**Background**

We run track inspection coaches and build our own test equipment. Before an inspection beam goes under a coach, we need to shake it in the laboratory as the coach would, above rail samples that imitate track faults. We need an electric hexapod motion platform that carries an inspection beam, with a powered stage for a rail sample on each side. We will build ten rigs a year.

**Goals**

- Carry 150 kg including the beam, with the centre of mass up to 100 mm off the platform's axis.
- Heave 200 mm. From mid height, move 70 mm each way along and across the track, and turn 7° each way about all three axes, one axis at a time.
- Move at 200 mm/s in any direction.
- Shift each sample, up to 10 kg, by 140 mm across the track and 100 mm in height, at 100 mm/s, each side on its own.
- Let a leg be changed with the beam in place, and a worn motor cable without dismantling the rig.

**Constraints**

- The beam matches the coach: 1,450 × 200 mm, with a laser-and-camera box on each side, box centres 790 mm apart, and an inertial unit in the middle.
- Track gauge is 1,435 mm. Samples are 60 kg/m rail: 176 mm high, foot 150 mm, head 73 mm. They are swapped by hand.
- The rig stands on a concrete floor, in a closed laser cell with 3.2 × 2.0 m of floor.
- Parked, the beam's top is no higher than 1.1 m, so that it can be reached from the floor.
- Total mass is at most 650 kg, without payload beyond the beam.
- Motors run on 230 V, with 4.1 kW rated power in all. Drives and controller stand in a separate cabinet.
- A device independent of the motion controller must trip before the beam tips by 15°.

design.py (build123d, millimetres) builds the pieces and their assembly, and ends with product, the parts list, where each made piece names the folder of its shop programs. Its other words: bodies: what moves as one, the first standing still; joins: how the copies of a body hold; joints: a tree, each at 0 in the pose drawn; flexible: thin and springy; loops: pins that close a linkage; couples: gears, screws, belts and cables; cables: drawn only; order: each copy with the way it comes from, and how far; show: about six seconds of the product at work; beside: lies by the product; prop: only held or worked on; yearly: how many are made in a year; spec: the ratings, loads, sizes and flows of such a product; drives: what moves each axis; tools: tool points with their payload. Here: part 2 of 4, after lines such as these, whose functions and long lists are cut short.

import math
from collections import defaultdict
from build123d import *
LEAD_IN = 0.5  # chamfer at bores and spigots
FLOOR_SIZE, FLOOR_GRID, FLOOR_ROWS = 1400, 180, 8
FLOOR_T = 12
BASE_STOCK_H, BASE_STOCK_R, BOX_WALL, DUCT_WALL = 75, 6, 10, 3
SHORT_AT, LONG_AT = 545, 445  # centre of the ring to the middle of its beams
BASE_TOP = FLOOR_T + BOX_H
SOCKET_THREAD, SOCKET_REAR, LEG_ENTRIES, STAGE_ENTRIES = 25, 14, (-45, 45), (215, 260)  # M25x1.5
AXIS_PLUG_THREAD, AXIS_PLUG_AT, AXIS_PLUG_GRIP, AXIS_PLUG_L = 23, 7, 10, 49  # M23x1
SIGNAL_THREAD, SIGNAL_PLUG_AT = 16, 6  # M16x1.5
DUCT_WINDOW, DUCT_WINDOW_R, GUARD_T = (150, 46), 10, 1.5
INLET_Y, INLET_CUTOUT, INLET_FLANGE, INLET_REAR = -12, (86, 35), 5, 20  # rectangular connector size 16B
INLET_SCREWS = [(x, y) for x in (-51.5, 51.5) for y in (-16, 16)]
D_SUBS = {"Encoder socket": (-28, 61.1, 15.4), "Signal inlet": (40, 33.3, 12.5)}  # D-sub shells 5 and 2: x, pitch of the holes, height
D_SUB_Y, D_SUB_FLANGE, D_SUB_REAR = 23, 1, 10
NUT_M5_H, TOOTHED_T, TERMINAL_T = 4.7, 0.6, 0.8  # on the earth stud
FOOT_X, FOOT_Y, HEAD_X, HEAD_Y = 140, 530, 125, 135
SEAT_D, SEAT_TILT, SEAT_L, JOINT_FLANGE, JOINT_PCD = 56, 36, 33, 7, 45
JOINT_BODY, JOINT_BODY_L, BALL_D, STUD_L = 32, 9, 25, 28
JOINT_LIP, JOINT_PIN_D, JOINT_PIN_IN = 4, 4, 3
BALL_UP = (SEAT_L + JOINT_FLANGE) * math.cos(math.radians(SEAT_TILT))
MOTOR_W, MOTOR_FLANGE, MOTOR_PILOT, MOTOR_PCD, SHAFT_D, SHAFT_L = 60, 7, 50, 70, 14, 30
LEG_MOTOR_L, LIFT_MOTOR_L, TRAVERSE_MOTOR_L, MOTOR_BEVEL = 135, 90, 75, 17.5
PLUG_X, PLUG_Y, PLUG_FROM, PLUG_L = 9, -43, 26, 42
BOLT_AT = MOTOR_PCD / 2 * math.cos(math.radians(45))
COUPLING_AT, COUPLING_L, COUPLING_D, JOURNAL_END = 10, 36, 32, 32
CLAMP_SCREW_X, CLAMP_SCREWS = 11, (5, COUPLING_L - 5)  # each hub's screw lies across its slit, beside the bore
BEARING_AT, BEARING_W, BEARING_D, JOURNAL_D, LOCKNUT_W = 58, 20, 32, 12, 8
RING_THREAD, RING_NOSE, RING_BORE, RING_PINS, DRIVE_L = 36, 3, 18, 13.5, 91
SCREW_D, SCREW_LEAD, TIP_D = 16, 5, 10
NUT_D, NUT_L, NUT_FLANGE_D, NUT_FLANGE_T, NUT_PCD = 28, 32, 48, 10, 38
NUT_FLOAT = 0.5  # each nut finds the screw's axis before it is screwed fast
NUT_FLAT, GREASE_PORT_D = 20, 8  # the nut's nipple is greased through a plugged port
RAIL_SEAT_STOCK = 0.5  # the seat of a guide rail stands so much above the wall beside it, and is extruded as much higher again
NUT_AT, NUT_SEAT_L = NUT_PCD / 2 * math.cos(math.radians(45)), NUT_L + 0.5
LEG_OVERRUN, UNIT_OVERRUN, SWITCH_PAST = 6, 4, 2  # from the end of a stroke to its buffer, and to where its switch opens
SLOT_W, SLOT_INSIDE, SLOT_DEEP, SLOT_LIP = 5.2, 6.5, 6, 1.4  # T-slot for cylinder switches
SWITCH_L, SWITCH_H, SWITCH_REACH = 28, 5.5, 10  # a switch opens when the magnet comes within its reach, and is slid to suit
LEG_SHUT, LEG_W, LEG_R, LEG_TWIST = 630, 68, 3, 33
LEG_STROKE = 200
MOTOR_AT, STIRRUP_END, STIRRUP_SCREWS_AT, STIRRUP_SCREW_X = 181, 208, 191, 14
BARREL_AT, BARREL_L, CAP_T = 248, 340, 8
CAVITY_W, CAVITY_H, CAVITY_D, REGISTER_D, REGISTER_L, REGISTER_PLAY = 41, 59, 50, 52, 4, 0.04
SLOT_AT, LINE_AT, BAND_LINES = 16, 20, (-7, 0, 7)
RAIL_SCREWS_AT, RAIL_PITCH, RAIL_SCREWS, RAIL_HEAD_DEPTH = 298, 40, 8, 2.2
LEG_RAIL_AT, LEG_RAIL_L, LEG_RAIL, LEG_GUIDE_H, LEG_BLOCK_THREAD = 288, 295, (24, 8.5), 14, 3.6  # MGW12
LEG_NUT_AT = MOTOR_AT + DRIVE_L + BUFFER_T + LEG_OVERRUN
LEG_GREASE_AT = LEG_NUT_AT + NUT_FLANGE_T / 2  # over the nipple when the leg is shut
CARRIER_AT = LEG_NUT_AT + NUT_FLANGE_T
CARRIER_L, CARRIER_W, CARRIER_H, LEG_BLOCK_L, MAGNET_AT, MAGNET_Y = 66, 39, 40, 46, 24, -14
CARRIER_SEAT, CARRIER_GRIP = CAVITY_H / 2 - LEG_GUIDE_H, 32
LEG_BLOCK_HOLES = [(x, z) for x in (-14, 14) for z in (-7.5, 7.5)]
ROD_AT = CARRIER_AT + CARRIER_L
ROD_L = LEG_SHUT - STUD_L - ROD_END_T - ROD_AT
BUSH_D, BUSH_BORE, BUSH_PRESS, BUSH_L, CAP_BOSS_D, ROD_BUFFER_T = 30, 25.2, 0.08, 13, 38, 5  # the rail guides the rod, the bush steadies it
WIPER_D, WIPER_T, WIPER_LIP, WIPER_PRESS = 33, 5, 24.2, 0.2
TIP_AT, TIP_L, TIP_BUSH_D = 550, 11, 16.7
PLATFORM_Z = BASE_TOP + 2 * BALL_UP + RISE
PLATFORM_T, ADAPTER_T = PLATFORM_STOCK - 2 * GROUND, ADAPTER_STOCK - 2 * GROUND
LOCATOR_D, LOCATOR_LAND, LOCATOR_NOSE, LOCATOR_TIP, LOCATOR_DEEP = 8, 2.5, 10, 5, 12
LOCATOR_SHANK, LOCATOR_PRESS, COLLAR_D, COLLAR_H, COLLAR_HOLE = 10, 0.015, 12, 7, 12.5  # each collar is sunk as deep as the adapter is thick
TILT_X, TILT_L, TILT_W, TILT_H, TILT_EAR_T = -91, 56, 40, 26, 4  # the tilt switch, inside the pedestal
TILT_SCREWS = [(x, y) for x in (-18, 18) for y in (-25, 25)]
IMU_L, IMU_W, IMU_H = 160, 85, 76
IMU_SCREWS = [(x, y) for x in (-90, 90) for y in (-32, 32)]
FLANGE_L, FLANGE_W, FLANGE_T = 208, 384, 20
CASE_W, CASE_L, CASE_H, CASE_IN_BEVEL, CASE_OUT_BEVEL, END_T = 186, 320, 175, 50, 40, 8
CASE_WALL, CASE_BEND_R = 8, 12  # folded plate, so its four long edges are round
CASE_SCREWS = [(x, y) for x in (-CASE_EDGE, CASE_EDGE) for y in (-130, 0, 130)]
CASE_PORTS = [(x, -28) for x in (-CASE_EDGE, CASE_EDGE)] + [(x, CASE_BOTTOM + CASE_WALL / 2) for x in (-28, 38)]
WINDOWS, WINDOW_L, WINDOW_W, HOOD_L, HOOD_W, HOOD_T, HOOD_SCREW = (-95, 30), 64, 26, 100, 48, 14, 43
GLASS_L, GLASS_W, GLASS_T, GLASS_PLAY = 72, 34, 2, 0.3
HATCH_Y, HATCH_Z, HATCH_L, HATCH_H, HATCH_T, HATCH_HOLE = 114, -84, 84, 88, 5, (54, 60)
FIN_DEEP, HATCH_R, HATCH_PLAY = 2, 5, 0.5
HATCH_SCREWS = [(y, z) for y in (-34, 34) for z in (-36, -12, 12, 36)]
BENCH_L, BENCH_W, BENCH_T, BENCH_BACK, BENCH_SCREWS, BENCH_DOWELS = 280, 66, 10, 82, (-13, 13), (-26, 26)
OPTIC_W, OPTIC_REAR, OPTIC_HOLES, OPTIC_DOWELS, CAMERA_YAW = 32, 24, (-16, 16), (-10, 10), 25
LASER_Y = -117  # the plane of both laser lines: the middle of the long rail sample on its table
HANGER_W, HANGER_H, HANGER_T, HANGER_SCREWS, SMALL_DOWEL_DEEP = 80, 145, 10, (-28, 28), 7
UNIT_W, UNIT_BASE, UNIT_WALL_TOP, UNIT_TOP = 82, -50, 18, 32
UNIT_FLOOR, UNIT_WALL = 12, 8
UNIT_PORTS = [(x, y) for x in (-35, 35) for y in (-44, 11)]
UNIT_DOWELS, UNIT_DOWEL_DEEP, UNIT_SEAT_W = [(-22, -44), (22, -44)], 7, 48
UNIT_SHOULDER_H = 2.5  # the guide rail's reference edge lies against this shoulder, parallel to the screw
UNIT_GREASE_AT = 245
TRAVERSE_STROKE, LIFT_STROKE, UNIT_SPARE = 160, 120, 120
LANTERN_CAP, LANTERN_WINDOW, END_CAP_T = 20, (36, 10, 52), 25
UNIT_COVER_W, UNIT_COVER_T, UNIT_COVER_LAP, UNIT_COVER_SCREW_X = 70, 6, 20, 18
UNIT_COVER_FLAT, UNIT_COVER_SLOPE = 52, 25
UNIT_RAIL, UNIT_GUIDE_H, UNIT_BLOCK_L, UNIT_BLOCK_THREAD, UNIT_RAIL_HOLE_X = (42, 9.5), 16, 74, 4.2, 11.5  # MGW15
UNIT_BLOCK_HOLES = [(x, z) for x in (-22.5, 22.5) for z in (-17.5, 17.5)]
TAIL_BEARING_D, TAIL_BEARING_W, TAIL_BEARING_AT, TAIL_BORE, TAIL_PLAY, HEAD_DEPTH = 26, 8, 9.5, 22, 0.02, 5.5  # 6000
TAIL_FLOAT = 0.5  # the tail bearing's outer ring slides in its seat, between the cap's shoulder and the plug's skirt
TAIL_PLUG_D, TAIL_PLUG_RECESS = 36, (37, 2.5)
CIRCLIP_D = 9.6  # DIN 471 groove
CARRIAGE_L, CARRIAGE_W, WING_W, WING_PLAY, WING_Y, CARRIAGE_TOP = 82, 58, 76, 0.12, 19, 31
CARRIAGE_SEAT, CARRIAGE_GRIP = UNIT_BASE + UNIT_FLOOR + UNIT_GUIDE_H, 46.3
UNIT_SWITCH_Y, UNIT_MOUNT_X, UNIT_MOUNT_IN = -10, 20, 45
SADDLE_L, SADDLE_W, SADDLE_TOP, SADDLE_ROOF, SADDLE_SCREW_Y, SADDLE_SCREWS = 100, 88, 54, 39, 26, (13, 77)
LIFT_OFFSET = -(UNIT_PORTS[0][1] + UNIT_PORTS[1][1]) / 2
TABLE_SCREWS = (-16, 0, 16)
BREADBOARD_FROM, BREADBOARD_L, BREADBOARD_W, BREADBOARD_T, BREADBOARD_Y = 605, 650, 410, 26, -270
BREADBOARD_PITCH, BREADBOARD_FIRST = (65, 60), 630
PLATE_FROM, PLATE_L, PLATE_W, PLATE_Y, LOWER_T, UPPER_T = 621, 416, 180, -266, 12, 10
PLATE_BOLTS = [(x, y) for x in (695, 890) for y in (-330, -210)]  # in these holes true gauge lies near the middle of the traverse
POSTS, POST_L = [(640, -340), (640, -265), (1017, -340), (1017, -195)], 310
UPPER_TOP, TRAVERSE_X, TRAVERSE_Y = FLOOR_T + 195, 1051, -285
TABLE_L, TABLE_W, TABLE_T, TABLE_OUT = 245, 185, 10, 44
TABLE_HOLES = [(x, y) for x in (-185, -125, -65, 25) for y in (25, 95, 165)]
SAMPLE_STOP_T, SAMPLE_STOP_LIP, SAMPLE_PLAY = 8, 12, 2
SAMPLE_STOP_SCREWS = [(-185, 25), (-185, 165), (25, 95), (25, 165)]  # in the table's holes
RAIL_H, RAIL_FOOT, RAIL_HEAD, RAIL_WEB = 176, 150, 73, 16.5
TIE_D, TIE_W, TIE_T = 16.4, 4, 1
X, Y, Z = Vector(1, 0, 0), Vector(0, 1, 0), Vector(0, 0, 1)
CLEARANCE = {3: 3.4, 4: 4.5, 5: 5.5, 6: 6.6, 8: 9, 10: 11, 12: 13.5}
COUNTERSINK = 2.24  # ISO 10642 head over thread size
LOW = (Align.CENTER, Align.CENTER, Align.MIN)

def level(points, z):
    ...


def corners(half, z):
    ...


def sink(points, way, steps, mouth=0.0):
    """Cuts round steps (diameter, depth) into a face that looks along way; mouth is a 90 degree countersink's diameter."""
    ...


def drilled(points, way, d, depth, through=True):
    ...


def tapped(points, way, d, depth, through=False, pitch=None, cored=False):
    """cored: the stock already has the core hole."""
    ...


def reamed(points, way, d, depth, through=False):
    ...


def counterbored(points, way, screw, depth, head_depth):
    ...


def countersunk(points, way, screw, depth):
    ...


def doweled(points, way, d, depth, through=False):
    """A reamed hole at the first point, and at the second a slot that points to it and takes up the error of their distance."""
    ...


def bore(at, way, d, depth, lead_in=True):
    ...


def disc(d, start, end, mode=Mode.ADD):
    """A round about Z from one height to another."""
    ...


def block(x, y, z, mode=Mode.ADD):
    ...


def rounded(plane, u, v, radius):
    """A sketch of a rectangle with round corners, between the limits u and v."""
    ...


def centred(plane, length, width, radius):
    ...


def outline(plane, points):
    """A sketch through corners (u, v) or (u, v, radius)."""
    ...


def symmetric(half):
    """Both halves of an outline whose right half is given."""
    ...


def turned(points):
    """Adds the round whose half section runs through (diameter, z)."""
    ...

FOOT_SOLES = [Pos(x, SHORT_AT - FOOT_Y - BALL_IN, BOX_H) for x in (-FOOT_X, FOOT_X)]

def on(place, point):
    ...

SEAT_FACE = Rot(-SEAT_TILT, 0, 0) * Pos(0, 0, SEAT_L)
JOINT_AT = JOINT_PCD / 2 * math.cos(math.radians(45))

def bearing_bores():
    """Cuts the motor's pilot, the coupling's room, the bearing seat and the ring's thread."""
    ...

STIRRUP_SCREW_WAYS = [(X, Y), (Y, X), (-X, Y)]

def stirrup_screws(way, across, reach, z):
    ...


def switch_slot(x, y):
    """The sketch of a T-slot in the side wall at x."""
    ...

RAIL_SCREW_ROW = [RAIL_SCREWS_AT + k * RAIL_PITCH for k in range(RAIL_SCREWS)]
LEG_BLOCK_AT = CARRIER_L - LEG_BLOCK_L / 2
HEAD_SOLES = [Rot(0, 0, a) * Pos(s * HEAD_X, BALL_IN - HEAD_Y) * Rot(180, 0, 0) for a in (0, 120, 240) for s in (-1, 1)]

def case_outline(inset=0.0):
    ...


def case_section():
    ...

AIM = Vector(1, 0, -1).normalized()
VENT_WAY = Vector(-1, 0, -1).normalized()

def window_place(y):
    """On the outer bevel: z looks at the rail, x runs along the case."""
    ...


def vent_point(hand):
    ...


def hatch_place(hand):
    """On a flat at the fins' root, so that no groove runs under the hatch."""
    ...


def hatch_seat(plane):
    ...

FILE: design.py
def sensor_case(hand):
    """Only a cover: it comes off downward without touching the optics."""
    with BuildPart() as case:
        extrude(Plane.XZ * case_section(), CASE_L / 2, both=True)
        for way in (-1, 1):
            tapped([(x, way * CASE_L / 2, z) for x, z in CASE_PORTS], way * Y, 4, 11)
        tapped(level(CASE_SCREWS, -FLANGE_T), Z, 4, 12)
        for y in WINDOWS:
            place = window_place(hand * y)
            extrude(rounded(Plane(place), (-WINDOW_L / 2, WINDOW_L / 2), (-WINDOW_W / 2, WINDOW_W / 2), 6), -CASE_WALL, mode=Mode.SUBTRACT)
            tapped([on(place, (x, 0, 0)) for x in (-HOOD_SCREW, HOOD_SCREW)], AIM, 4, CASE_WALL, through=True)
        flat = Plane(hatch_place(hand))
        extrude(hatch_seat(flat), FIN_DEEP, mode=Mode.SUBTRACT)
        extrude(centred(flat, *HATCH_HOLE, 6), FIN_DEEP - CASE_WALL, mode=Mode.SUBTRACT)
        tapped([on(hatch_place(hand), (*p, 0)) for p in HATCH_SCREWS], X, 3, CASE_WALL - FIN_DEEP, through=True)
        tapped([vent_point(hand)], VENT_WAY, 12, CASE_WALL, through=True, pitch=1.5)
    return case.part


def make_right_sensor_case():
    return sensor_case(1)


def make_left_sensor_case():
    return sensor_case(-1)


BENCH_PLACE = window_place(0) * Pos(0, -(OPTIC_W + BENCH_T) / 2, -BENCH_BACK)
CAMERA_X = WINDOWS[1] + BENCH_BACK * math.tan(math.radians(CAMERA_YAW))


def optic_places(hand):
    """Of the laser and the camera on the bench, which lies turned over in the left box."""
    up = (OPTIC_W + BENCH_T) / 2
    return [Pos(hand * LASER_Y, up, 0), Pos(hand * CAMERA_X, up, 0) * Rot(0, -hand * CAMERA_YAW, 0)]


def bench_end(zs):
    """Points of the bench's end face, in a hanger's outline."""
    return [(p.X, p.Z) for p in (on(BENCH_PLACE, (0, 0, z)) for z in zs)]


def make_case_end():
    with BuildPart() as end:
        extrude(outline(Plane.XY, [(*p, 2)[:3] for p in case_outline()]), END_T, dir=Z)
        drilled(level(CASE_PORTS, END_T), Z, CLEARANCE[4], END_T)
    return end.part


def make_window_hood():
    with BuildPart() as hood:
        extrude(rounded(Plane.XY, (-HOOD_L / 2, HOOD_L / 2), (-HOOD_W / 2, HOOD_W / 2), 4), HOOD_T)
        extrude(rounded(Plane.XY, (-WINDOW_L / 2, WINDOW_L / 2), (-WINDOW_W / 2, WINDOW_W / 2), 6), HOOD_T, mode=Mode.SUBTRACT)
        half_l, half_w = GLASS_L / 2 + GLASS_PLAY, GLASS_W / 2 + GLASS_PLAY
        extrude(rounded(Plane.XY, (-half_l, half_l), (-half_w, half_w), 6), GLASS_T + GLASS_PLAY, mode=Mode.SUBTRACT)
        counterbored([(x, 0, HOOD_T) for x in (-HOOD_SCREW, HOOD_SCREW)], Z, 4, HOOD_T, 4.5)
    return hood.part


def make_hatch():
    with BuildPart() as hatch:
        extrude(centred(Plane.XY, HATCH_L, HATCH_H, HATCH_R), HATCH_T)
        drilled(level(HATCH_SCREWS, HATCH_T), Z, CLEARANCE[3], HATCH_T)
    return hatch.part


def make_optics_bench():
    with BuildPart() as bench:
        Box(BENCH_L, BENCH_T, BENCH_W)
        drilled([on(place, (0, -OPTIC_W / 2, z)) for place in optic_places(1) for z in OPTIC_HOLES], Y, CLEARANCE[4], BENCH_T)
        reamed([on(place, (x, -OPTIC_W / 2, 0)) for place in optic_places(1) for x in OPTIC_DOWELS], Y, 4, BENCH_T, through=True)
        for way in (-1, 1):
            tapped([(way * BENCH_L / 2, 0, z) for z in BENCH_SCREWS], way * X, 4, 12)
            reamed([(way * BENCH_L / 2, 0, z) for z in BENCH_DOWELS], way * X, 4, SMALL_DOWEL_DEEP)
    return bench.part


def make_bench_hanger():
    """Holds one end of the optics bench under the sensor flange"""
    with BuildPart() as hanger:
        extrude(rounded(Plane.XY, (-HANGER_W / 2, HANGER_W / 2), (-FLANGE_T - HANGER_H, -FLANGE_T), 3), HANGER_T)
        drilled(level(bench_end(BENCH_SCREWS), HANGER_T), Z, CLEARANCE[4], HANGER_T)
        doweled(level(bench_end(BENCH_DOWELS), HANGER_T), Z, 4, HANGER_T, through=True)
        tapped([(x, -FLANGE_T, HANGER_T / 2) for x in HANGER_SCREWS], Y, 4, 12)
        reamed([(0, -FLANGE_T, HANGER_T / 2)], Y, 4, SMALL_DOWEL_DEEP)
    return hanger.part


# ---------------------------------------------------------------- stage units


def unit_length(stroke):
    return stroke + UNIT_SPARE


def unit_rail_holes(stroke):
    return [(x, z) for z in range(RAIL_PITCH // 2, unit_length(stroke), RAIL_PITCH) for x in (-UNIT_RAIL_HOLE_X, UNIT_RAIL_HOLE_X)]


def unit_mount_holes(stroke):
    return [(x, z) for z in (UNIT_MOUNT_IN, unit_length(stroke) - UNIT_MOUNT_IN) for x in (-UNIT_MOUNT_X, UNIT_MOUNT_X)]


def unit_section(stock=0.0):
    """stock: what stands on the rail's seat and on the flank of its shoulder."""
    half, inside, seat = UNIT_W / 2, UNIT_W / 2 - UNIT_WALL, UNIT_BASE + UNIT_FLOOR
    boss, floor = CARRIAGE_W / 2 + 1.5, seat - RAIL_SEAT_STOCK
    wall = [(half, UNIT_BASE, 2), (half, UNIT_WALL_TOP, 2), (boss, UNIT_WALL_TOP, 1), (boss, 6), (inside, 2), (inside, floor, 2)]
    edge, flank, crest = UNIT_SEAT_W / 2, UNIT_RAIL[0] / 2, seat + UNIT_SHOULDER_H
    shoulder = [(flank - stock, seat), (edge, seat), (edge, crest), (flank + LEAD_IN, crest), (flank - stock, crest - LEAD_IN - stock)]
    with BuildSketch() as section:
        add(outline(Plane.XY, symmetric(wall + [(edge, floor), (edge, seat + stock)])))
        add(outline(Plane.XY, shoulder))
        add([switch_slot(x, UNIT_SWITCH_Y) for x in (-half, half)], mode=Mode.SUBTRACT)
    return section.sketch


def unit_profile(stroke):
    length = unit_length(stroke)
    with BuildPart() as profile:
        extrude(unit_section(), length, dir=Z)
        for z, way in ((0, -Z), (length, Z)):
            tapped(level(UNIT_PORTS, z), way, 5, 19)
            reamed(level(UNIT_DOWELS, z), way, 4, UNIT_DOWEL_DEEP)
        tapped([(x, UNIT_BASE + UNIT_FLOOR, z) for x, z in unit_rail_holes(stroke)], Y, 4, 8)
        tapped([(x, UNIT_BASE, z) for x, z in unit_mount_holes(stroke)], -Y, 6, UNIT_FLOOR, through=True)
        drilled([(UNIT_W / 2, 0, UNIT_GREASE_AT - DRIVE_L)], X, GREASE_PORT_D, UNIT_WALL + 2)
    return profile.part


def make_traverse_profile():
    return unit_profile(TRAVERSE_STROKE)


def make_lift_profile():
    return unit_profile(LIFT_STROKE)


def unit_cover_screws(stroke):
    return [(x, z) for x in (-UNIT_COVER_SCREW_X, UNIT_COVER_SCREW_X) for z in (-UNIT_COVER_LAP / 2, unit_length(stroke) + UNIT_COVER_LAP / 2)]


UNIT_COVER_EDGE = UNIT_COVER_T - (UNIT_COVER_W - UNIT_COVER_FLAT) / 2 * math.tan(math.radians(UNIT_COVER_SLOPE))
UNIT_COVER_SECTION = symmetric([(UNIT_COVER_W / 2, 0), (UNIT_COVER_W / 2, UNIT_COVER_EDGE), (UNIT_COVER_FLAT / 2, UNIT_COVER_T)])


def unit_cover(stroke):
    with BuildPart() as cover:
        extrude(outline(Plane.XY.offset(-UNIT_COVER_LAP), UNIT_COVER_SECTION), unit_length(stroke) + 2 * UNIT_COVER_LAP, dir=Z)
        countersunk([(x, UNIT_COVER_T, z) for x, z in unit_cover_screws(stroke)], Y, 4, UNIT_COVER_T)
    return cover.part


def make_traverse_cover():
    return unit_cover(TRAVERSE_STROKE)


def make_lift_cover():
    return unit_cover(LIFT_STROKE)


def unit_cap(z):
    return rounded(Plane.XY.offset(z), (-UNIT_W / 2, UNIT_W / 2), (UNIT_BASE, UNIT_TOP), 2)


def lantern_window(plane):
    width, start, end = LANTERN_WINDOW
    return rounded(plane, (-width / 2, width / 2), (start, end), 6.5)


def make_lantern():
    """Carries a stage motor on four posts, and the screw's thrust bearings."""
    with BuildPart() as lantern:
        extrude(rounded(Plane.XY, (-MOTOR_W / 2, MOTOR_W / 2), (-MOTOR_W / 2, MOTOR_W / 2), 3), DRIVE_L - LANTERN_CAP)
        extrude(unit_cap(DRIVE_L - LANTERN_CAP), LANTERN_CAP)
        for plane in (Plane.XZ, Plane.YZ):
            extrude(lantern_window(plane), MOTOR_W, both=True, mode=Mode.SUBTRACT)
        bearing_bores()
        tapped(corners(BOLT_AT, 0), -Z, 5, 15)
        drilled(level(UNIT_PORTS, DRIVE_L), Z, CLEARANCE[5], LANTERN_CAP)
        doweled(level(UNIT_DOWELS, DRIVE_L), Z, 4, UNIT_DOWEL_DEEP)
        tapped([(x, UNIT_TOP, DRIVE_L - UNIT_COVER_LAP / 2) for x in (-UNIT_COVER_SCREW_X, UNIT_COVER_SCREW_X)], Y, 4, 8)
    return lantern.part


def make_end_cap():
    with BuildPart() as cap:
        extrude(unit_cap(0), END_CAP_T)
        disc(TAIL_BORE, 0, END_CAP_T, Mode.SUBTRACT)
        sink([(0, 0, END_CAP_T)], Z, [TAIL_PLUG_RECESS])
        mouth = END_CAP_T - TAIL_PLUG_RECESS[1]
        bore((0, 0, mouth), Z, TAIL_BEARING_D + TAIL_PLAY, mouth - TAIL_BEARING_AT + TAIL_FLOAT)
        counterbored(level(UNIT_PORTS, END_CAP_T), Z, 5, END_CAP_T, HEAD_DEPTH)
        doweled(level(UNIT_DOWELS, 0), -Z, 4, UNIT_DOWEL_DEEP)
        tapped([(x, UNIT_TOP, UNIT_COVER_LAP / 2) for x in (-UNIT_COVER_SCREW_X, UNIT_COVER_SCREW_X)], Y, 4, 8)
    return cap.part


def make_carriage():
    half, wing = CARRIAGE_W / 2, (WING_W - WING_PLAY) / 2
    with BuildPart() as carriage:
        extrude(outline(Plane.XY, symmetric([(half, CARRIAGE_SEAT), (half, WING_Y), (wing, WING_Y), (wing, CARRIAGE_TOP)])), CARRIAGE_L, dir=Z)
        chamfer(carriage.edges().group_by(Axis.Y)[-1], LEAD_IN)
        bore((0, 0, CARRIAGE_L), Z, NUT_D + NUT_FLOAT, NUT_SEAT_L)
        drilled([(0, 0, CARRIAGE_L)], Z, SCREW_D + 2, CARRIAGE_L)
        tapped(corners(NUT_AT, CARRIAGE_L), Z, 5, 12)
        height = CARRIAGE_TOP - CARRIAGE_SEAT
        counterbored([(x, CARRIAGE_TOP, CARRIAGE_L / 2 + z) for x, z in UNIT_BLOCK_HOLES], Y, 4, height, height - CARRIAGE_GRIP)
        for way in (-1, 1):
            tapped([(way * wing, SADDLE_SCREW_Y, z - UNIT_OVERRUN) for z in SADDLE_SCREWS], way * X, 4, 9)
            drilled([(way * half, UNIT_SWITCH_Y, CARRIAGE_L / 2)], way * X, 6.1, 3.2, through=False)
    return carriage.part


SADDLE_HOLES = [(y + LIFT_OFFSET, UNIT_OVERRUN + CARRIAGE_L / 2 + x) for x, y in UNIT_PORTS]
TABLE_SCREW_Y = (SADDLE_TOP + SADDLE_ROOF) / 2


def make_saddle():
    """Straddles the cover and stands on the carriage's wings."""
    half, wing, clear = SADDLE_W / 2, WING_W / 2, UNIT_COVER_W / 2 + 1
    with BuildPart() as saddle:
        section = [(clear, SADDLE_ROOF), (clear, CARRIAGE_TOP), (wing, CARRIAGE_TOP), (wing, WING_Y), (half, WING_Y), (half, SADDLE_TOP)]
        extrude(outline(Plane.XY, symmetric(section)), SADDLE_L, dir=Z)
        chamfer(saddle.edges().group_by(Axis.Y)[0], LEAD_IN)
        counterbored([(x, SADDLE_ROOF, z) for x, z in SADDLE_HOLES], -Y, 5, SADDLE_TOP - SADDLE_ROOF, HEAD_DEPTH)
        for way in (-1, 1):
            countersunk([(way * half, SADDLE_SCREW_Y, z) for z in SADDLE_SCREWS], way * X, 4, half - wing)
        tapped([(x, TABLE_SCREW_Y, SADDLE_L) for x in TABLE_SCREWS], Z, 6, 17)
    return saddle.part


def make_rail_table():
    with BuildPart() as table:
        extrude(rounded(Plane.XY, (TABLE_OUT - TABLE_L, TABLE_OUT), (0, TABLE_W), 3), TABLE_T)
        drilled([(x, TABLE_SCREW_Y - SADDLE_ROOF, TABLE_T) for x in TABLE_SCREWS], Z, CLEARANCE[6], TABLE_T)
        tapped(level(TABLE_HOLES, TABLE_T), Z, 6, TABLE_T, through=True)
    return table.part


def make_sample_stop():
    """Frames the foot of a loose sample; the lift's saddle closes the gap at the back."""
    inner, outer, front = TABLE_OUT - TABLE_L, TABLE_OUT, TABLE_W + SAMPLE_STOP_LIP
    back, beside = SADDLE_TOP - SADDLE_ROOF, -SADDLE_W / 2 - 6
    middle, half = (inner + outer) / 2, RAIL_FOOT / 2 + SAMPLE_PLAY
    with BuildPart() as stop:
        points = [(inner, 0, 3), (beside, 0), (beside, back), (middle - half, back), (middle - half, TABLE_W), (middle + half, TABLE_W),
                  (middle + half, 2 * back), (outer, 2 * back), (outer, front, 3), (inner, front, 3)]
        extrude(outline(Plane.XY, points), SAMPLE_STOP_T, dir=Z)
        drilled(level(SAMPLE_STOP_SCREWS, SAMPLE_STOP_T), Z, CLEARANCE[6], SAMPLE_STOP_T)
    return stop.part


BREADBOARD_SCREWS = [(BREADBOARD_FIRST, y) for y in (-FLOOR_GRID, FLOOR_GRID)]
BREADBOARD_HOLES = [p for p in ((BREADBOARD_FIRST + i * BREADBOARD_PITCH[0], j * BREADBOARD_PITCH[1]) for i in range(10) for j in range(-3, 4)) if p not in BREADBOARD_SCREWS]
REBATE_END = FLOOR_SIZE / 2 + 2


def make_breadboard():
    """Its inner end laps the floor plate."""
    with BuildPart() as board:
        extrude(rounded(Plane.XY, (BREADBOARD_FROM, BREADBOARD_FROM + BREADBOARD_L), (-BREADBOARD_W / 2, BREADBOARD_W / 2), 5), BREADBOARD_T)
        block((0, REBATE_END), (-BREADBOARD_W, BREADBOARD_W), (0, FLOOR_T), Mode.SUBTRACT)
        countersunk(level(BREADBOARD_SCREWS, BREADBOARD_T), Z, 12, BREADBOARD_T - FLOOR_T)
        tapped(level([p for p in BREADBOARD_HOLES if p[0] < REBATE_END], BREADBOARD_T), Z, 8, BREADBOARD_T - FLOOR_T, through=True)
        tapped(level([p for p in BREADBOARD_HOLES if p[0] > REBATE_END], BREADBOARD_T), Z, 8, 14)
    return board.part


def stage_plate():
    return rounded(Plane.XY, (PLATE_FROM, PLATE_FROM + PLATE_L), (PLATE_Y - PLATE_W / 2, PLATE_Y + PLATE_W / 2), 3)


def make_lower_plate():
    with BuildPart() as plate:
        extrude(stage_plate(), LOWER_T)
        drilled(level(PLATE_BOLTS, LOWER_T), Z, CLEARANCE[8], LOWER_T)
        tapped(level(POSTS, LOWER_T), Z, 12, LOWER_T, through=True)
        tapped([(x, y, LOWER_T) for x in (760, 825, 955) for y in (-320, -200)], Z, 6, LOWER_T, through=True)
    return plate.part


TRAVERSE_MOUNTS = [(TRAVERSE_X - DRIVE_L - z, TRAVERSE_Y + x) for x, z in unit_mount_holes(TRAVERSE_STROKE)]


def make_upper_plate():
    with BuildPart() as plate:
        extrude(stage_plate(), UPPER_T)
        drilled(level(POSTS, UPPER_T), Z, CLEARANCE[12], UPPER_T)
        drilled(level(TRAVERSE_MOUNTS, UPPER_T), Z, CLEARANCE[6], UPPER_T)
    return plate.part


# ---------------------------------------------------------------- bought parts

KEY = {3: 2.5, 4: 3, 5: 4, 6: 5, 8: 6, 12: 10}


def hexagon(flats, start, end, mode=Mode.ADD):
    with BuildSketch(Plane.XY.offset(start)) as sketch:
        RegularPolygon(flats / 2, 6, major_radius=False)
    extrude(sketch.sketch, end - start, mode=mode)


def shank(d, length):
    return [(0, -length), (d - 1, -length), (d, 0.5 - length)]


def make_cap_screw(d, length):
    head = {3: 5.5, 4: 7, 5: 8.5, 6: 10, 8: 13, 12: 18}[d]
    with BuildPart() as screw:
        turned(shank(d, length) + [(d, 0), (head, 0), (head, d), (0, d)])
        hexagon(KEY[d], 0.45 * d, d, Mode.SUBTRACT)
    return screw.part


def make_button_screw(d, length):
    head, high = {3: 5.7, 4: 7.6, 5: 9.5, 6: 10.5}[d], 0.55 * d
    with BuildPart() as screw:
        turned(shank(d, length) + [(d, 0), (head, 0), (head, 0.2 * high), (0.78 * head, 0.7 * high), (0.8 * d, high), (0, high)])
        hexagon(0.62 * d, 0.3 * high, high, Mode.SUBTRACT)
    return screw.part


def make_countersunk_screw(d, length):
    with BuildPart() as screw:
        turned(shank(d, length) + [(d, (1 - COUNTERSINK) * d / 2), (COUNTERSINK * d, 0), (0, 0)])
        hexagon(0.62 * d, -0.4 * d, 0, Mode.SUBTRACT)
    return screw.part


def make_hex_bolt(length):
    with BuildPart() as bolt:
        turned(shank(8, length) + [(8, 0), (0, 0)])
        hexagon(13, 0, 5.3)
    return bolt.part


def make_nut(d, flats, height):
    with BuildPart() as nut:
        hexagon(flats, 0, height)
        disc(d, 0, height, Mode.SUBTRACT)
    return nut.part


def make_ring(inside, outside, height):
    with BuildPart() as ring:
        disc(outside, 0, height)
        disc(inside, 0, height, Mode.SUBTRACT)
    return ring.part


def make_pin(d, start, end, bevel=0.4):
    with BuildPart() as pin:
        turned([(0, start), (d - 2 * bevel, start), (d, start + bevel), (d, end - bevel), (d - 2 * bevel, end), (0, end)])
    return pin.part


def make_locating_pin():
    """Pressed in until its collar bears on z = 0; its short land cannot wedge in a hole that comes down askew."""
    d, land = LOCATOR_D + LOCATOR_PRESS, LOCATOR_D - 0.02
    with BuildPart() as pin:
        turned(shank(d, LOCATOR_SHANK) + [(d, 0), (COLLAR_D, 0), (COLLAR_D, COLLAR_H), (land, COLLAR_H),
                                          (land, ADAPTER_T + LOCATOR_LAND), (LOCATOR_TIP, ADAPTER_T + LOCATOR_NOSE), (0, ADAPTER_T + LOCATOR_NOSE)])
    return pin.part


def make_e_clip():
    with BuildPart() as clip:
        disc(14, 0, 0.9)
        disc(7, 0, 0.9, Mode.SUBTRACT)
        block((0, 8), (-2.9, 2.9), (0, 0.9), Mode.SUBTRACT)
    return clip.part


def make_circlip():
    with BuildPart() as clip:
        disc(13.2, 0, 1)
        disc(CIRCLIP_D, 0, 1, Mode.SUBTRACT)
        block((0, 8), (-0.8, 0.8), (0, 1), Mode.SUBTRACT)
    return clip.part


def make_joint_socket():
    """The ball's centre is the origin."""
    under = -JOINT_FLANGE - JOINT_BODY_L
    with BuildPart() as socket:
        turned([(0, under), (JOINT_BODY - 1, under), (JOINT_BODY - 0.04, under + 0.5), (JOINT_BODY - 0.04, -JOINT_FLANGE), (SEAT_D, -JOINT_FLANGE),
                (SEAT_D, -1), (SEAT_D - 2, 0), (34, 0), (30, JOINT_LIP), (0, JOINT_LIP)])
        Sphere(BALL_D / 2 + 0.04, mode=Mode.SUBTRACT)
        drilled(corners(JOINT_AT, 0), Z, CLEARANCE[4], JOINT_FLANGE)
    return socket.part


def make_ball_stud():
    with BuildPart() as stud:
        Sphere(BALL_D / 2)
        turned([(0, 0), (10, 0), (10, STUD_L - 6), (12, STUD_L - 6), (12, STUD_L + 12.5), (11, STUD_L + 13), (0, STUD_L + 13)])
        hexagon(15, STUD_L - 6, STUD_L)
    return stud.part


def make_keyed_socket():
    """Its pin runs in the ball's groove: the stud tilts every way, but cannot turn"""
    with BuildPart() as socket:
        add(make_joint_socket())
        with Locations(Plane.YZ.offset(BALL_D / 2 - JOINT_PIN_IN)):
            Cylinder(JOINT_PIN_D / 2, JOINT_PIN_IN + 2, align=LOW)
    return socket.part


def make_keyed_stud():
    root = BALL_D / 2 - JOINT_PIN_IN - 0.5
    with BuildSketch(Plane.XZ) as groove:
        Polygon((0, 0), (BALL_D, -1.5 * BALL_D), (BALL_D, 1.5 * BALL_D), align=None)
        Circle(BALL_D / 2 + 1, mode=Mode.INTERSECT)
        Circle(root, mode=Mode.SUBTRACT)
    with BuildPart() as stud:
        add(make_ball_stud())
        extrude(groove.sketch, JOINT_PIN_D / 2 + 0.05, both=True, mode=Mode.SUBTRACT)
    return stud.part


def make_motor(length):
    """The flange's face is z = 0; the twin socket stands on -y at the rear."""
    half = MOTOR_W / 2
    with BuildPart() as motor:
        extrude(rounded(Plane.XY, (-half, half), (-half, half), 3), -MOTOR_FLANGE)
        waist = [(half - MOTOR_BEVEL, -half, 2), (half, MOTOR_BEVEL - half, 2)]
        extrude(outline(Plane.XY.offset(-MOTOR_FLANGE), symmetric(waist + [(x, -y, r) for x, y, r in reversed(waist)])), length - MOTOR_FLANGE, dir=-Z)
        disc(MOTOR_PILOT - 0.03, 0, 3)
        disc(SHAFT_D + 0.1, -30, 3, Mode.SUBTRACT)
        drilled(corners(BOLT_AT, 0), Z, CLEARANCE[5], MOTOR_FLANGE)
        extrude(rounded(Plane.XY.offset(4 - length), (-18, 18), (PLUG_Y - 9, 8 - half), 6), PLUG_FROM - 4)
        with Locations([(x, PLUG_Y, PLUG_FROM - length) for x in (-PLUG_X, PLUG_X)]):
            Cylinder(6, 8, align=LOW)
    return motor.part


def make_motor_plug():
    with BuildPart() as plug:
        turned([(12, 0), (17, 0), (17, 14), (15.5, 15), (15.5, PLUG_L - 8), (12, PLUG_L), (0, PLUG_L), (0, 8), (12, 8)])
    return plug.part


def make_coupling():
    end, d = COUPLING_L, COUPLING_D
    with BuildPart() as coupling:
        turned([(SHAFT_D, 0), (d, 0), (d, 11), (d - 5, 11), (d - 5, end - 11), (d, end - 11), (d, end), (TIP_D, end), (TIP_D, end - 15), (SHAFT_D, end - 15)])
        drilled([(CLAMP_SCREW_X, -d / 2, z) for z in CLAMP_SCREWS], -Y, 6, 10, through=False)  # the heads of its clamp screws
    return coupling.part


def make_locknut():
    with BuildPart() as nut:
        turned([(JOURNAL_D, 0), (22, 0), (22, LOCKNUT_W - 1), (17, LOCKNUT_W - 1), (17, LOCKNUT_W), (JOURNAL_D, LOCKNUT_W)])
        with PolarLocations(11, 4):
            Box(3, 3, LOCKNUT_W - 1, align=LOW, mode=Mode.SUBTRACT)
    return nut.part


LOCK_THREAD_AT = BEARING_AT - LOCKNUT_W - 3
LEG_TIP = TIP_AT - MOTOR_AT


def drive_journal():
    shoulder = BEARING_AT + BEARING_W
    return [(0, JOURNAL_END), (TIP_D - 1, JOURNAL_END), (TIP_D, JOURNAL_END + 0.5), (TIP_D, LOCK_THREAD_AT), (JOURNAL_D, LOCK_THREAD_AT), (JOURNAL_D, shoulder), (SCREW_D, shoulder)]


def make_leg_screw():
    groove, d = LEG_TIP + TIP_L + 0.2, TIP_D - 0.05
    with BuildPart() as screw:
        turned(drive_journal() + [(SCREW_D, LEG_TIP), (d, LEG_TIP), (d, groove), (7, groove), (7, groove + 0.95), (d, groove + 0.95), (d, groove + 3.5), (d - 1, groove + 4), (0, groove + 4)])
    return screw.part


def make_unit_screw(stroke):
    seat, d = DRIVE_L + unit_length(stroke) + TAIL_BEARING_AT, TIP_D + 0.008  # k6
    with BuildPart() as screw:
        groove = seat + TAIL_BEARING_W
        turned(drive_journal() + [(SCREW_D, seat), (d, seat), (d, groove), (CIRCLIP_D, groove), (CIRCLIP_D, groove + 1.1),
                                  (d, groove + 1.1), (d, groove + 2.5), (TIP_D - 1, groove + 3), (0, groove + 3)])
    return screw.part


NIPPLE_AT = Vector(0, -NUT_FLAT, -NUT_FLANGE_T / 2)


def make_ball_nut():
    """The flange bears on z = 0, and the body points to +z."""
    with BuildPart() as nut:
        disc(NUT_FLANGE_D, -NUT_FLANGE_T, 0)
        block((-NUT_FLANGE_D, NUT_FLANGE_D), (-NUT_FLAT, NUT_FLAT), (-NUT_FLANGE_T, 0), Mode.INTERSECT)
        disc(NUT_D - 0.03, 0, NUT_L)
        disc(SCREW_D + 0.1, -NUT_FLANGE_T, NUT_L, Mode.SUBTRACT)
        drilled(corners(NUT_AT, 0) + [(x, 0, 0) for x in (-NUT_PCD / 2, NUT_PCD / 2)], Z, CLEARANCE[5], NUT_FLANGE_T)
        sink([NIPPLE_AT], -Y, [(6, 7), (2, NUT_FLAT)])
    return nut.part


def make_grease_nipple():
    with BuildPart() as nipple:
        turned(shank(6, 5) + [(6, 0), (0, 0)])
        hexagon(7, 0, 3)
        sink([(0, 0, 3)], Z, [(1.5, 8)], 5.5)
    return nipple.part


def guide_section(width, height, play=0.0):
    half = width / 2 + play
    return symmetric([(half, 0), (half, height - 4.5 + play), (half - 1.2, height - 3), (half, height - 1.5 - play), (half, height + play)])


def make_leg_guide_rail():
    """Stands on y = 0, and is tapped from below."""
    with BuildPart() as rail:
        extrude(outline(Plane.XY, guide_section(*LEG_RAIL)), LEG_RAIL_L, dir=Z)
        tapped([(0, 0, z - LEG_RAIL_AT) for z in RAIL_SCREW_ROW], -Y, 4, LEG_RAIL[1], through=True)
    return rail.part


def make_unit_guide_rail(stroke):
    with BuildPart() as rail:
        extrude(outline(Plane.XY.offset(2), guide_section(*UNIT_RAIL)), unit_length(stroke) - 4, dir=Z)
        counterbored([(x, UNIT_RAIL[1], z) for x, z in unit_rail_holes(stroke)], Y, 4, UNIT_RAIL[1], 4.5)
    return rail.part


def guide_block(width, length, height, rail, holes, d, depth):
    with BuildPart() as part:
        block((-width / 2, width / 2), (3.4, height), (-length / 2, length / 2))
        extrude(outline(Plane.XY, guide_section(*rail, 0.04)), length, both=True, mode=Mode.SUBTRACT)
        sink([(x, height, z) for x, z in holes], Y, [(d, depth)])
    return part.part


def make_leg_guide_block():
    return guide_block(40, LEG_BLOCK_L, LEG_GUIDE_H, LEG_RAIL, LEG_BLOCK_HOLES, 3, LEG_BLOCK_THREAD)


def make_unit_guide_block():
    return guide_block(60, UNIT_BLOCK_L, UNIT_GUIDE_H, UNIT_RAIL, UNIT_BLOCK_HOLES, 4, UNIT_BLOCK_THREAD)


def make_limit_switch():
    """Its underside is x = 0."""
    with BuildPart() as switch:
        block((0, SWITCH_H), (-SLOT_W / 2, SLOT_W / 2), (-SWITCH_L / 2, SWITCH_L / 2))
        sink([(SWITCH_H, 0, 9)], X, [(3, 1)])  # the screw turns a lug under the slot's lips
    return switch.part


def make_stopper(hole, length, head, hollow=0):
    """A plug that holds by two barbs."""
    root, crest = hole - 0.4, hole + 0.4
    barbs = [p for z in (-length, -length / 2) for p in ((root, z), (crest, z + 1), (crest, z + 2), (root, z + 2))]
    with BuildPart() as stopper:
        turned([(0, -length), *barbs, (root, 0), (head, 0), (head, 1.5), (head - 2, 2.5), (0, 2.5)])
        if hollow:
            disc(hollow, -length, 0, Mode.SUBTRACT)
    return stopper.part


def bulkhead_socket(thread_d, flats, nose_d, plug_at, plug_grip):
    """Its hexagon bears on z = 0."""
    with BuildPart() as socket:
        disc(thread_d, -BOX_WALL, 0)
        disc(thread_d - 4, -SOCKET_REAR, 0)
        hexagon(flats, 0, plug_at - 2)
        disc(nose_d, 0, plug_at + plug_grip)
    return socket.part


def make_axis_socket():
    return bulkhead_socket(SOCKET_THREAD, 30, AXIS_PLUG_THREAD, AXIS_PLUG_AT, AXIS_PLUG_GRIP)


def make_signal_socket():
    return bulkhead_socket(SIGNAL_THREAD, 19, 12, SIGNAL_PLUG_AT, 8)


def make_axis_plug():
    d, grip, end = AXIS_PLUG_THREAD, AXIS_PLUG_GRIP, AXIS_PLUG_L
    with BuildPart() as plug:
        turned([(d, 0), (d + 5, 0), (d + 5, 16), (d + 3, 17), (d + 3, end - 6), (d - 2, end), (0, end), (0, grip), (d, grip)])
    return plug.part

def make_edge_guard():
    """Lines the duct window; its lip lies inside the ring."""
    length, height = DUCT_WINDOW
    with BuildPart() as guard:
        extrude(centred(Plane.XY.offset(-GUARD_T), length, height, DUCT_WINDOW_R), BOX_WALL + GUARD_T)
        extrude(centred(Plane.XY.offset(BOX_WALL), length + 6, height + 6, DUCT_WINDOW_R + 3), GUARD_T)
        extrude(centred(Plane.XY, length - 2 * GUARD_T, height - 2 * GUARD_T, DUCT_WINDOW_R - GUARD_T), 2 * BOX_WALL, both=True, mode=Mode.SUBTRACT)
    return guard.part


TILT_SOCKET = Plane((TILT_L / 2, 0, TILT_H / 2), z_dir=X).location


def make_tilt_switch():
    with BuildPart() as switch:
        extrude(centred(Plane.XY, TILT_L, TILT_W + 20, 4), TILT_EAR_T)
        extrude(centred(Plane.XY, TILT_L, TILT_W, 4), TILT_H)
        with Locations(TILT_SOCKET):
            Cylinder(6, 8, align=LOW)
        drilled(level(TILT_SCREWS, TILT_EAR_T), Z, CLEARANCE[4], TILT_EAR_T)
    return switch.part


def make_cable_tie():
    with BuildPart() as tie:
        disc(TIE_D + 2 * TIE_T, -TIE_W / 2, TIE_W / 2)
        block((0, TIE_D / 2 + 4), (-2.5, 2.5), (-TIE_W / 2, TIE_W / 2))
        disc(TIE_D, -TIE_W, TIE_W, Mode.SUBTRACT)
    return tie.part


def make_gland():
    with BuildPart() as gland:
        turned([(0, -8), (16, -8), (16, 0), (15.2, 0), (15.2, 5.5), (21, 5.5), (21, 20), (15.2, 25), (0, 25)])
        hexagon(19, 0, 3.5)
        disc(9.5, -8, 25, Mode.SUBTRACT)
    return gland.part


def make_vent():
    with BuildPart() as vent:
        disc(12, -CASE_WALL, 0)
        hexagon(17, 0, 4)
        disc(14, 4, 9)
    return vent.part


def make_power_inlet():
    """The flange bears on z = 0."""
    with BuildPart() as inlet:
        extrude(centred(Plane.XY, 113, 43, 4), INLET_FLANGE)
        extrude(centred(Plane.XY, 93, 43, 4), 29)
        extrude(centred(Plane.XY.offset(29), 84, 35, 2), -9, mode=Mode.SUBTRACT)
        extrude(centred(Plane.XY, 78, 34, 2), -INLET_REAR)
        drilled(level(INLET_SCREWS, INLET_FLANGE), Z, CLEARANCE[4], INLET_FLANGE)
    return inlet.part


def make_d_sub(name):
    _, pitch, height = D_SUBS[name]
    with BuildPart() as socket:
        extrude(centred(Plane.XY, pitch + 5.8, height, 1), D_SUB_FLANGE)
        extrude(centred(Plane.XY, pitch - 8.4, height - 4.4, 2.5), D_SUB_FLANGE + 6)
        extrude(centred(Plane.XY, pitch - 6.2, height - 2.2, 3), -4)
        extrude(centred(Plane.XY, pitch - 10, height - 4, 2), -D_SUB_REAR)
        drilled([(x, 0, D_SUB_FLANGE) for x in (-pitch / 2, pitch / 2)], Z, 3.1, D_SUB_FLANGE)
    return socket.part


def make_jack_post():
    with BuildPart() as post:
        turned(shank(3, 10) + [(3, 0), (0, 0)])
        hexagon(5, 0, 5)
        disc(2.8, 1, 5, Mode.SUBTRACT)
    return post.part


def make_ring_terminal():
    with BuildPart() as terminal:
        disc(10, 0, TERMINAL_T)
        block((0, 10), (-2, 2), (0, TERMINAL_T))
        with Locations((8, 0, 2.5)):
            Cylinder(2.8, 9, rotation=(0, 90, 0), align=LOW)
        disc(5.3, 0, TERMINAL_T, Mode.SUBTRACT)
    return terminal.part


def make_glass():
    with BuildPart() as glass:
        extrude(rounded(Plane.XY, (-GLASS_L / 2, GLASS_L / 2), (-GLASS_W / 2, GLASS_W / 2), 6), GLASS_T)
    return glass.part


def make_optic(rear, front, nose_d, nose_end):
    """A laser or camera that looks along +z, with two tapped holes, a pin hole and a pin slot in its underside."""
    with BuildPart() as optic:
        extrude(rounded(Plane.XY.offset(rear), (-OPTIC_W / 2, OPTIC_W / 2), (-OPTIC_W / 2, OPTIC_W / 2), 3), front - rear)
        disc(nose_d, front, nose_end)
        disc(nose_d - 6, nose_end - 2, nose_end, Mode.SUBTRACT)
        disc(14, rear - 10, rear)
        sink([(0, -OPTIC_W / 2, z) for z in OPTIC_HOLES], -Y, [(4, 8)])
        doweled([(x, -OPTIC_W / 2, 0) for x in OPTIC_DOWELS], -Y, 4, 6)
    return optic.part


def make_imu():
    with BuildPart() as imu:
        extrude(rounded(Plane.XY, (-IMU_L / 2 - 18, IMU_L / 2 + 18), (-IMU_W / 2, IMU_W / 2), 6), 6)
        extrude(rounded(Plane.XY, (-IMU_L / 2, IMU_L / 2), (-IMU_W / 2, IMU_W / 2), 12), IMU_H)
        fillet(imu.edges().group_by(Axis.Z)[-1], 4)
        with Locations((-15, -20, IMU_H)):
            Cylinder(6, 4, align=LOW)
        drilled(level(IMU_SCREWS, 6), Z, CLEARANCE[6], 6)
    return imu.part


def make_rail_sample(length):
    foot, head, web = RAIL_FOOT / 2, RAIL_HEAD / 2, RAIL_WEB / 2
    half = [(foot, 0, 2), (foot, 12, 4), (30, 17, 40), (web + 1, 27, 20), (web, 80), (web + 1, 131, 14), (head, 141, 3), (head - 1.5, RAIL_H, 13)]
    with BuildPart() as rail:
        extrude(outline(Plane.YZ, symmetric(half)), length, dir=X)
    return rail.part


def make_cable_clip():
    with BuildPart() as clip:
        extrude(rounded(Plane.XY, (-17, 7), (-16, 16), 3), 2)
        block((-17, -6), (-16, 16), (0, 13))
        drilled([(-11.5, 16, 7.5)], Y, 6.5, 32)
        drilled([(0, 0, 2)], Z, CLEARANCE[4], 2)
    return clip.part


# ---------------------------------------------------------------- putting it together

PLACES, BODIES, JOINS, JOINTS, LOOPS, COUPLES, DRIVES, CABLES = defaultdict(list), defaultdict(list), [], [], [], [], [], []
FLIP, SWITCH_END = Rot(180, 0, 0), SWITCH_L / 2 * Z


def facing(point, way):
    return Plane(point, z_dir=way).location


class Group:
    """A sub-assembly. Pieces are put into it in order, in its own frame."""

    def __init__(self, name, frame, body):
        self.name, self.frame, self.body, self.steps = name, frame, body, []

    def at(self, point):
        return on(self.frame, tuple(point))

    def way(self, way):
        return self.at(way) - self.frame.position

    def lay(self, piece, place, body=None):
        PLACES[piece].append(self.frame * place)
        copy = f"{piece}-{len(PLACES[piece])}"
        BODIES[body or self.body].append(copy)
        return copy

    def step(self, copies, way, travel, **more):
        self.steps.append({"put": copies, "from": list(self.way(way)), "travel": travel, **more} if self.steps else {"put": copies})

    def put(self, piece, place, way=Z, travel=60, body=None):
        copy = self.lay(piece, place, body)
        self.step([copy], way, travel)
        return copy

    def unit(self, parts, way, travel):
        """The fixed and the moving part of a bought unit, as (piece, place, body)."""
        copies = [self.lay(*part) for part in parts]
        self.step(copies, way, travel)
        return copies

    def fit(self, piece, points, way, travel=60, body=None, **more):
        """Screws, nuts or pins that all come from one side."""
        copies = [self.lay(piece, facing(p, way), body) for p in points]
        self.step(copies, way, travel, **more)
        return copies

    def dowels(self, piece, points, way, host):
        """m6 pins in H7 holes, with retaining compound."""
        JOINS.extend([pin, host, "press"] for pin in self.fit(piece, points, way, 30))

    def add(self, group, way, travel):
        first = not self.steps
        self.steps.append({"group": group.name, "steps": group.steps})
        self.steps.append({"put": ["@" + group.name]} if first else {"put": ["@" + group.name], "from": list(self.way(way)), "travel": travel})


def cable(d, finish, points):
    """points: (body, place) or (body, place, direction); a missing direction follows the neighbours."""
    through = []
    for k, (body, place, *way) in enumerate(points):
        before, after = Vector(points[max(k - 1, 0)][1]), Vector(points[min(k + 1, len(points) - 1)][1])
        place = Vector(place)
        guess = sum((v.normalized() for v in (place - before, after - place) if v.length), Vector())
        through.append([body, list(place), list(Vector(way[0] if way else guess).normalized())])
    CABLES.append({"d": d, "finish": finish, "through": through})


def switch_places(stroke):
    """From the magnet at the start of the stroke; both switches stay closed over the whole of it."""
    return -SWITCH_PAST - SWITCH_REACH, stroke + SWITCH_PAST + SWITCH_REACH


def switch_link(group, near, far):
    """The far limit switch's own pair of wires, up to the near switch, where it joins the axis's four-core lead."""
    for aside in (-Y, Y):
        cable(1.6, "grey rubber", [(group.body, group.at(far + aside - SWITCH_END)), (group.body, group.at(near + aside + SWITCH_END))])


def cable_tie(group, piece, point, way, body=None):
    group.steps.append({"put": [group.lay(piece, group.frame.inverse() * facing(point, way), body)], "in_place": "tied"})


def thrust_bearings(group, host, rotor, z):
    """Bearing pair, ring and buffer, into a housing whose motor face lies at z."""
    seat = Pos(0, 0, z + BEARING_AT)
    outer, inner = group.unit([("Thrust bearing outer", seat, None), ("Thrust bearing inner", seat, rotor)], Z, 40)
    ring = group.put("Bearing ring", seat * Pos(0, 0, BEARING_W), Z, 25)  # with thread lock
    JOINS.append([group.put("Screw buffer", Pos(0, 0, z + DRIVE_L), Z, 20), ring, "glue"])


def lock_and_couple(group, screw, rotor, z):
    group.put("Locknut", Pos(0, 0, z + BEARING_AT - LOCKNUT_W), -Z, 70, rotor)
    coupling = group.put("Coupling", Pos(0, 0, z + COUPLING_AT), -Z, 60, rotor)
    JOINS.append([coupling, screw, "clamp"])
    return coupling


def fit_motor(group, kind, length, place, rotor, coupling, bolt):
    """Returns case and shaft, and where the power and the encoder cable leave their plugs."""
    case, shaft = group.unit([(f"{kind} motor", place, None), (f"{kind} motor shaft", place, rotor)], -Z, 40)
    JOINS.append([coupling, shaft, "clamp"])
    group.fit(bolt, [on(place, p) for p in corners(BOLT_AT, -MOTOR_FLANGE)], -Z, length + 90)
    plugs = [place * Pos(x, PLUG_Y, PLUG_FROM - length) for x in (-PLUG_X, PLUG_X)]
    for piece, plug in zip(("Power plug", "Encoder plug"), plugs):
        group.put(piece, plug, Z, 9)
    return [case, shaft], [on(plug, (0, 0, PLUG_L)) for plug in plugs]


def driven_axis(name, group, moving, rotor, stroke, motor, ball_screw, rating, **more):
    origin, axis = list(group.at((0, 0, 0))), list(group.way(Z))
    JOINTS.append({"name": name, "type": "slide", "on": group.body, "moves": moving, "at": origin, "axis": axis, "range": list(stroke), **more})
    JOINTS.append({"name": rotor, "type": "hinge", "on": group.body, "moves": rotor, "at": origin, "axis": axis})
    COUPLES.append({"follows": rotor, "drive": name, "ratio": -360 / SCREW_LEAD, "between": ball_screw, "unit": True})
    DRIVES.append({"joint": name, "by": motor, **rating})


def ball_joint(name, pieces, sole, stud_place, body, leg_body):
    """A seat with its ball joint, whose socket and stud are pieces."""
    group = Group(name, sole * SEAT_FACE, body)
    seat = group.put("Joint seat", Pos())
    pair = group.unit([(pieces[0], Pos(0, 0, JOINT_FLANGE), None), (pieces[1], group.frame.inverse() * stud_place, leg_body)], Z, 30)
    group.fit("Cap screw M4x16", corners(JOINT_AT, JOINT_FLANGE), Z, 30)
    return group, pair, seat


def grease_nipple(group, nut_place):
    way = on(nut_place, (0, -1, 0)) - nut_place.position
    group.fit("Grease nipple", [on(nut_place, tuple(NIPPLE_AT))], way, 15)


# Motor torque x 2 pi x 0.9 / lead: 1.75 and 6.1 N m on the legs, 0.64 and 1.9 N m on the stages.
# The joints list each whole stroke, but the legs may not be run at will: 30 mm each way between them can tilt the platform 28 degrees,
# close to a singular pose. The controller holds the beam to 80 mm sideways and 8 degrees of tilt or turn, and jogs at 10 mm/s;
# below 90 mm of heave it blocks every shift sideways, since a raised sample could meet a sensor box there;
# a safety controller watches the same bounds through the absolute encoders; and the tilt switch opens the stop circuit at 12 degrees.
# When it trips on one runaway leg, that leg has 26 mm in hand before a ball joint reaches its 45 degrees or a brake its 2500 N.
LEG_RATING = {"rated": 1950, "peak": 6850, "speed": 250, "brake": True}
STAGE_RATING = {"rated": 700, "peak": 2100, "speed": 100}  # the samples stand loose, so every move and stop is ramped over 0.2 s
FOOT_RANGE = {"tilt": [-35, 35], "lean": [-35, 35], "turn": [-5, 5]}  # its pin keeps the leg from spinning
HEAD_RANGE = {"tilt": [-45, 45], "lean": [-45, 45], "turn": [-60, 60]}
LEG_ENDS = [(Vector(s * FOOT_X, -FOOT_Y, BASE_TOP + BALL_UP).rotate(Axis.Z, a), Vector(s * HEAD_X, -HEAD_Y, PLATFORM_Z - BALL_UP).rotate(Axis.Z, a))
            for a in (0, 120, 240) for s in (-1, 1)]
FOOT_BEAMS = [Rot(0, 0, a) * Pos(0, -SHORT_AT, FLOOR_T) for a in (0, 120, 240)]
LONG_BEAMS = [Rot(0, 0, a) * Pos(0, -LONG_AT, FLOOR_T) for a in (60, 180, 300)]
LEADS = {}  # axis: where its power, encoder and limit switch cables start


def leg_frame(k):
    foot, head = LEG_ENDS[k]
    axis = (head - foot).normalized()
    return Plane(foot, x_dir=Z.cross(axis), z_dir=axis).location * Rot(0, 0, LEG_TWIST)


def build_leg(k):
    """Returns the leg with both its ball joints, and their seats."""
    n, (foot, head), frame = k + 1, LEG_ENDS[k], leg_frame(k)
    axis = (head - foot).normalized()
    barrel, rod, rotor = f"barrel {n}", f"rod {n}", f"leg screw {n}"

    leg = Group(f"leg {n}", frame, barrel)
    tube = leg.put("Barrel", Pos(0, 0, BARREL_AT))
    spindle = Group(f"spindle {n}", frame, rod)
    ball_screw = spindle.unit([("Leg ball screw", Pos(0, 0, MOTOR_AT), rotor), ("Leg ball nut", Pos(0, 0, CARRIER_AT), None)], Z, 0)
    grease_nipple(spindle, Pos(0, 0, CARRIER_AT))
    carrier = spindle.put("Nut carrier", Pos(0, 0, CARRIER_AT), Z, 280)
    JOINS.append([spindle.put("Magnet", facing((3.2 - CARRIER_W / 2, MAGNET_Y, CARRIER_AT + MAGNET_AT), -X), -X, 10), carrier, "glue"])
    spindle.put("Tip bush", Pos(0, 0, TIP_AT), Z, 25, rotor)
    spindle.put("E-clip", Pos(0, 0, TIP_AT + TIP_L + 0.22), -X, 15, rotor)
    spindle.put("Rod", Pos(0, 0, ROD_AT), Z, 230)  # rod, rod end and both ball studs go in with thread lock
    spindle.put("Rod end", Pos(0, 0, ROD_AT + ROD_L), Z, 25)
    guide = Pos(0, CAVITY_H / 2, 0) * Rot(0, 0, 180)
    spindle.unit([("Leg guide rail", guide * Pos(0, 0, LEG_RAIL_AT), barrel), ("Leg guide block", guide * Pos(0, 0, CARRIER_AT + LEG_BLOCK_AT), None)], Y, 25)
    spindle.fit("Cap screw M3x35", [(x, CARRIER_SEAT - CARRIER_GRIP, CARRIER_AT + LEG_BLOCK_AT + z) for x, z in LEG_BLOCK_HOLES], -Y, 45)
    leg.add(spindle, -Z, 365)
    leg.fit("Button screw M4x10, thread lock", [(0, LEG_W / 2 - RAIL_HEAD_DEPTH, z) for z in RAIL_SCREW_ROW], Y, 20)  # tightened as the rod is run in and out
    leg.fit("Button screw M5x20, thread lock", corners(NUT_AT, LEG_NUT_AT), -Z, 100, rod)  # while a setting ring in the register holds the screw on the axis
    JOINS.append([leg.put("Grease port plug", facing((0, -LEG_W / 2, LEG_GREASE_AT), -Y), -Y, 15), tube, "press"])

    housing = Group(f"bearing housing {n}", frame, barrel)
    thrust_bearings(housing, housing.put("Bearing housing", Pos(0, 0, MOTOR_AT)), rotor, MOTOR_AT)
    leg.add(housing, -Z, 80)
    coupling = lock_and_couple(leg, ball_screw[0], rotor, MOTOR_AT)
    motor, plugs = fit_motor(leg, "Leg", LEG_MOTOR_L, Pos(0, 0, MOTOR_AT), rotor, coupling, "Cap screw M5x90")

    front = Group(f"front cap {n}", frame * Pos(0, 0, BARREL_AT + BARREL_L), barrel)
    cap = front.put("Front cap", Pos())
    JOINS.append([front.put("Guide bush", Pos(0, 0, -BUSH_L), -Z, 30), cap, "press"])
    JOINS.append([front.put("Wiper", Pos(0, 0, CAP_T - WIPER_T), Z, 12), cap, "press"])
    JOINS.append([front.put("Rod buffer", Pos(0, 0, -BUSH_L - ROD_BUFFER_T), -Z, 12), cap, "glue"])
    leg.add(front, Z, 50)
    leg.fit("Countersunk screw M5x20", corners(BOLT_AT, BARREL_AT + BARREL_L + CAP_T), Z, 30)

    stirrup = Group(f"stirrup {n}", frame * Pos(0, 0, STUD_L), barrel)
    JOINS.append([stirrup.put("Stirrup", Pos()), stirrup.put("Leg foot", Pos(), -Z, 25), "weld"])  # TIG fillet
    leg.add(stirrup, Y, 90)
    for way, across in STIRRUP_SCREW_WAYS:
        leg.fit("Button screw M5x10, thread lock", stirrup_screws(way, across, LEG_W / 2, STIRRUP_SCREWS_AT), way, 20)
    switches = [Vector(SLOT_DEEP - LEG_W / 2, -SLOT_AT, CARRIER_AT + MAGNET_AT + z) for z in switch_places(LEG_STROKE)]
    for p in switches:
        JOINS.append([leg.put("Limit switch", Pos(p) * Rot(0, 0, 180), -X, 15), tube, "clamp"])

    sole = FOOT_BEAMS[k // 2] * FOOT_SOLES[k % 2]
    pin = Plane(sole).x_dir
    keyed = Plane(foot, x_dir=pin - axis * pin.dot(axis), z_dir=axis).location  # the stud's groove lies on the socket's pin
    lower, foot_pair, foot_seat = ball_joint(f"lower joint {n}", ("Keyed joint socket", "Keyed ball stud"), sole, keyed, "frame", barrel)
    upper, _, head_seat = ball_joint(f"upper joint {n}", ("Ball joint socket", "Ball stud"), Pos(0, 0, PLATFORM_Z) * HEAD_SOLES[k], frame * Pos(0, 0, LEG_SHUT) * FLIP, "platform", rod)
    leg.add(lower, -Z, 25)
    leg.add(upper, Z, 25)

    ball = {"type": "ball", "axis": list(axis)}
    JOINTS.append({"name": f"foot {n}", "on": "frame", "moves": barrel, "at": list(foot), "holds_by": foot_pair, "range": FOOT_RANGE, **ball})
    raised = {f"leg {other}": LEG_STROKE / 2 for other in range(1, 7) if other != n}  # one leg has its whole stroke only with the platform at mid height
    driven_axis(f"leg {n}", leg, rod, rotor, (0, LEG_STROKE), motor, ball_screw, LEG_RATING, after=raised)
    if k == 0:
        JOINTS.append({"name": "head 1", "on": rod, "moves": "platform", "at": list(head), "range": HEAD_RANGE, **ball})
    else:
        LOOPS.append({"between": [rod, "platform"], "at": list(head), **ball})

    near, far = (p - SWITCH_H / 2 * X for p in switches)
    switch_link(leg, near, far)
    down = leg.way(-Z)
    lead = [(barrel, leg.at(near - SWITCH_END), down), (barrel, leg.at((-37, -SLOT_AT, BARREL_AT + 24))), (barrel, leg.at((-39, -24, BARREL_AT + 4))), (barrel, leg.at((-36, -42, BARREL_AT - 14)))]
    LEADS[f"leg {n}"] = [[(barrel, leg.at(p), axis), (barrel, leg.at(p + 10 * Z), axis)] for p in plugs] + [lead]
    return leg, foot_seat, head_seat
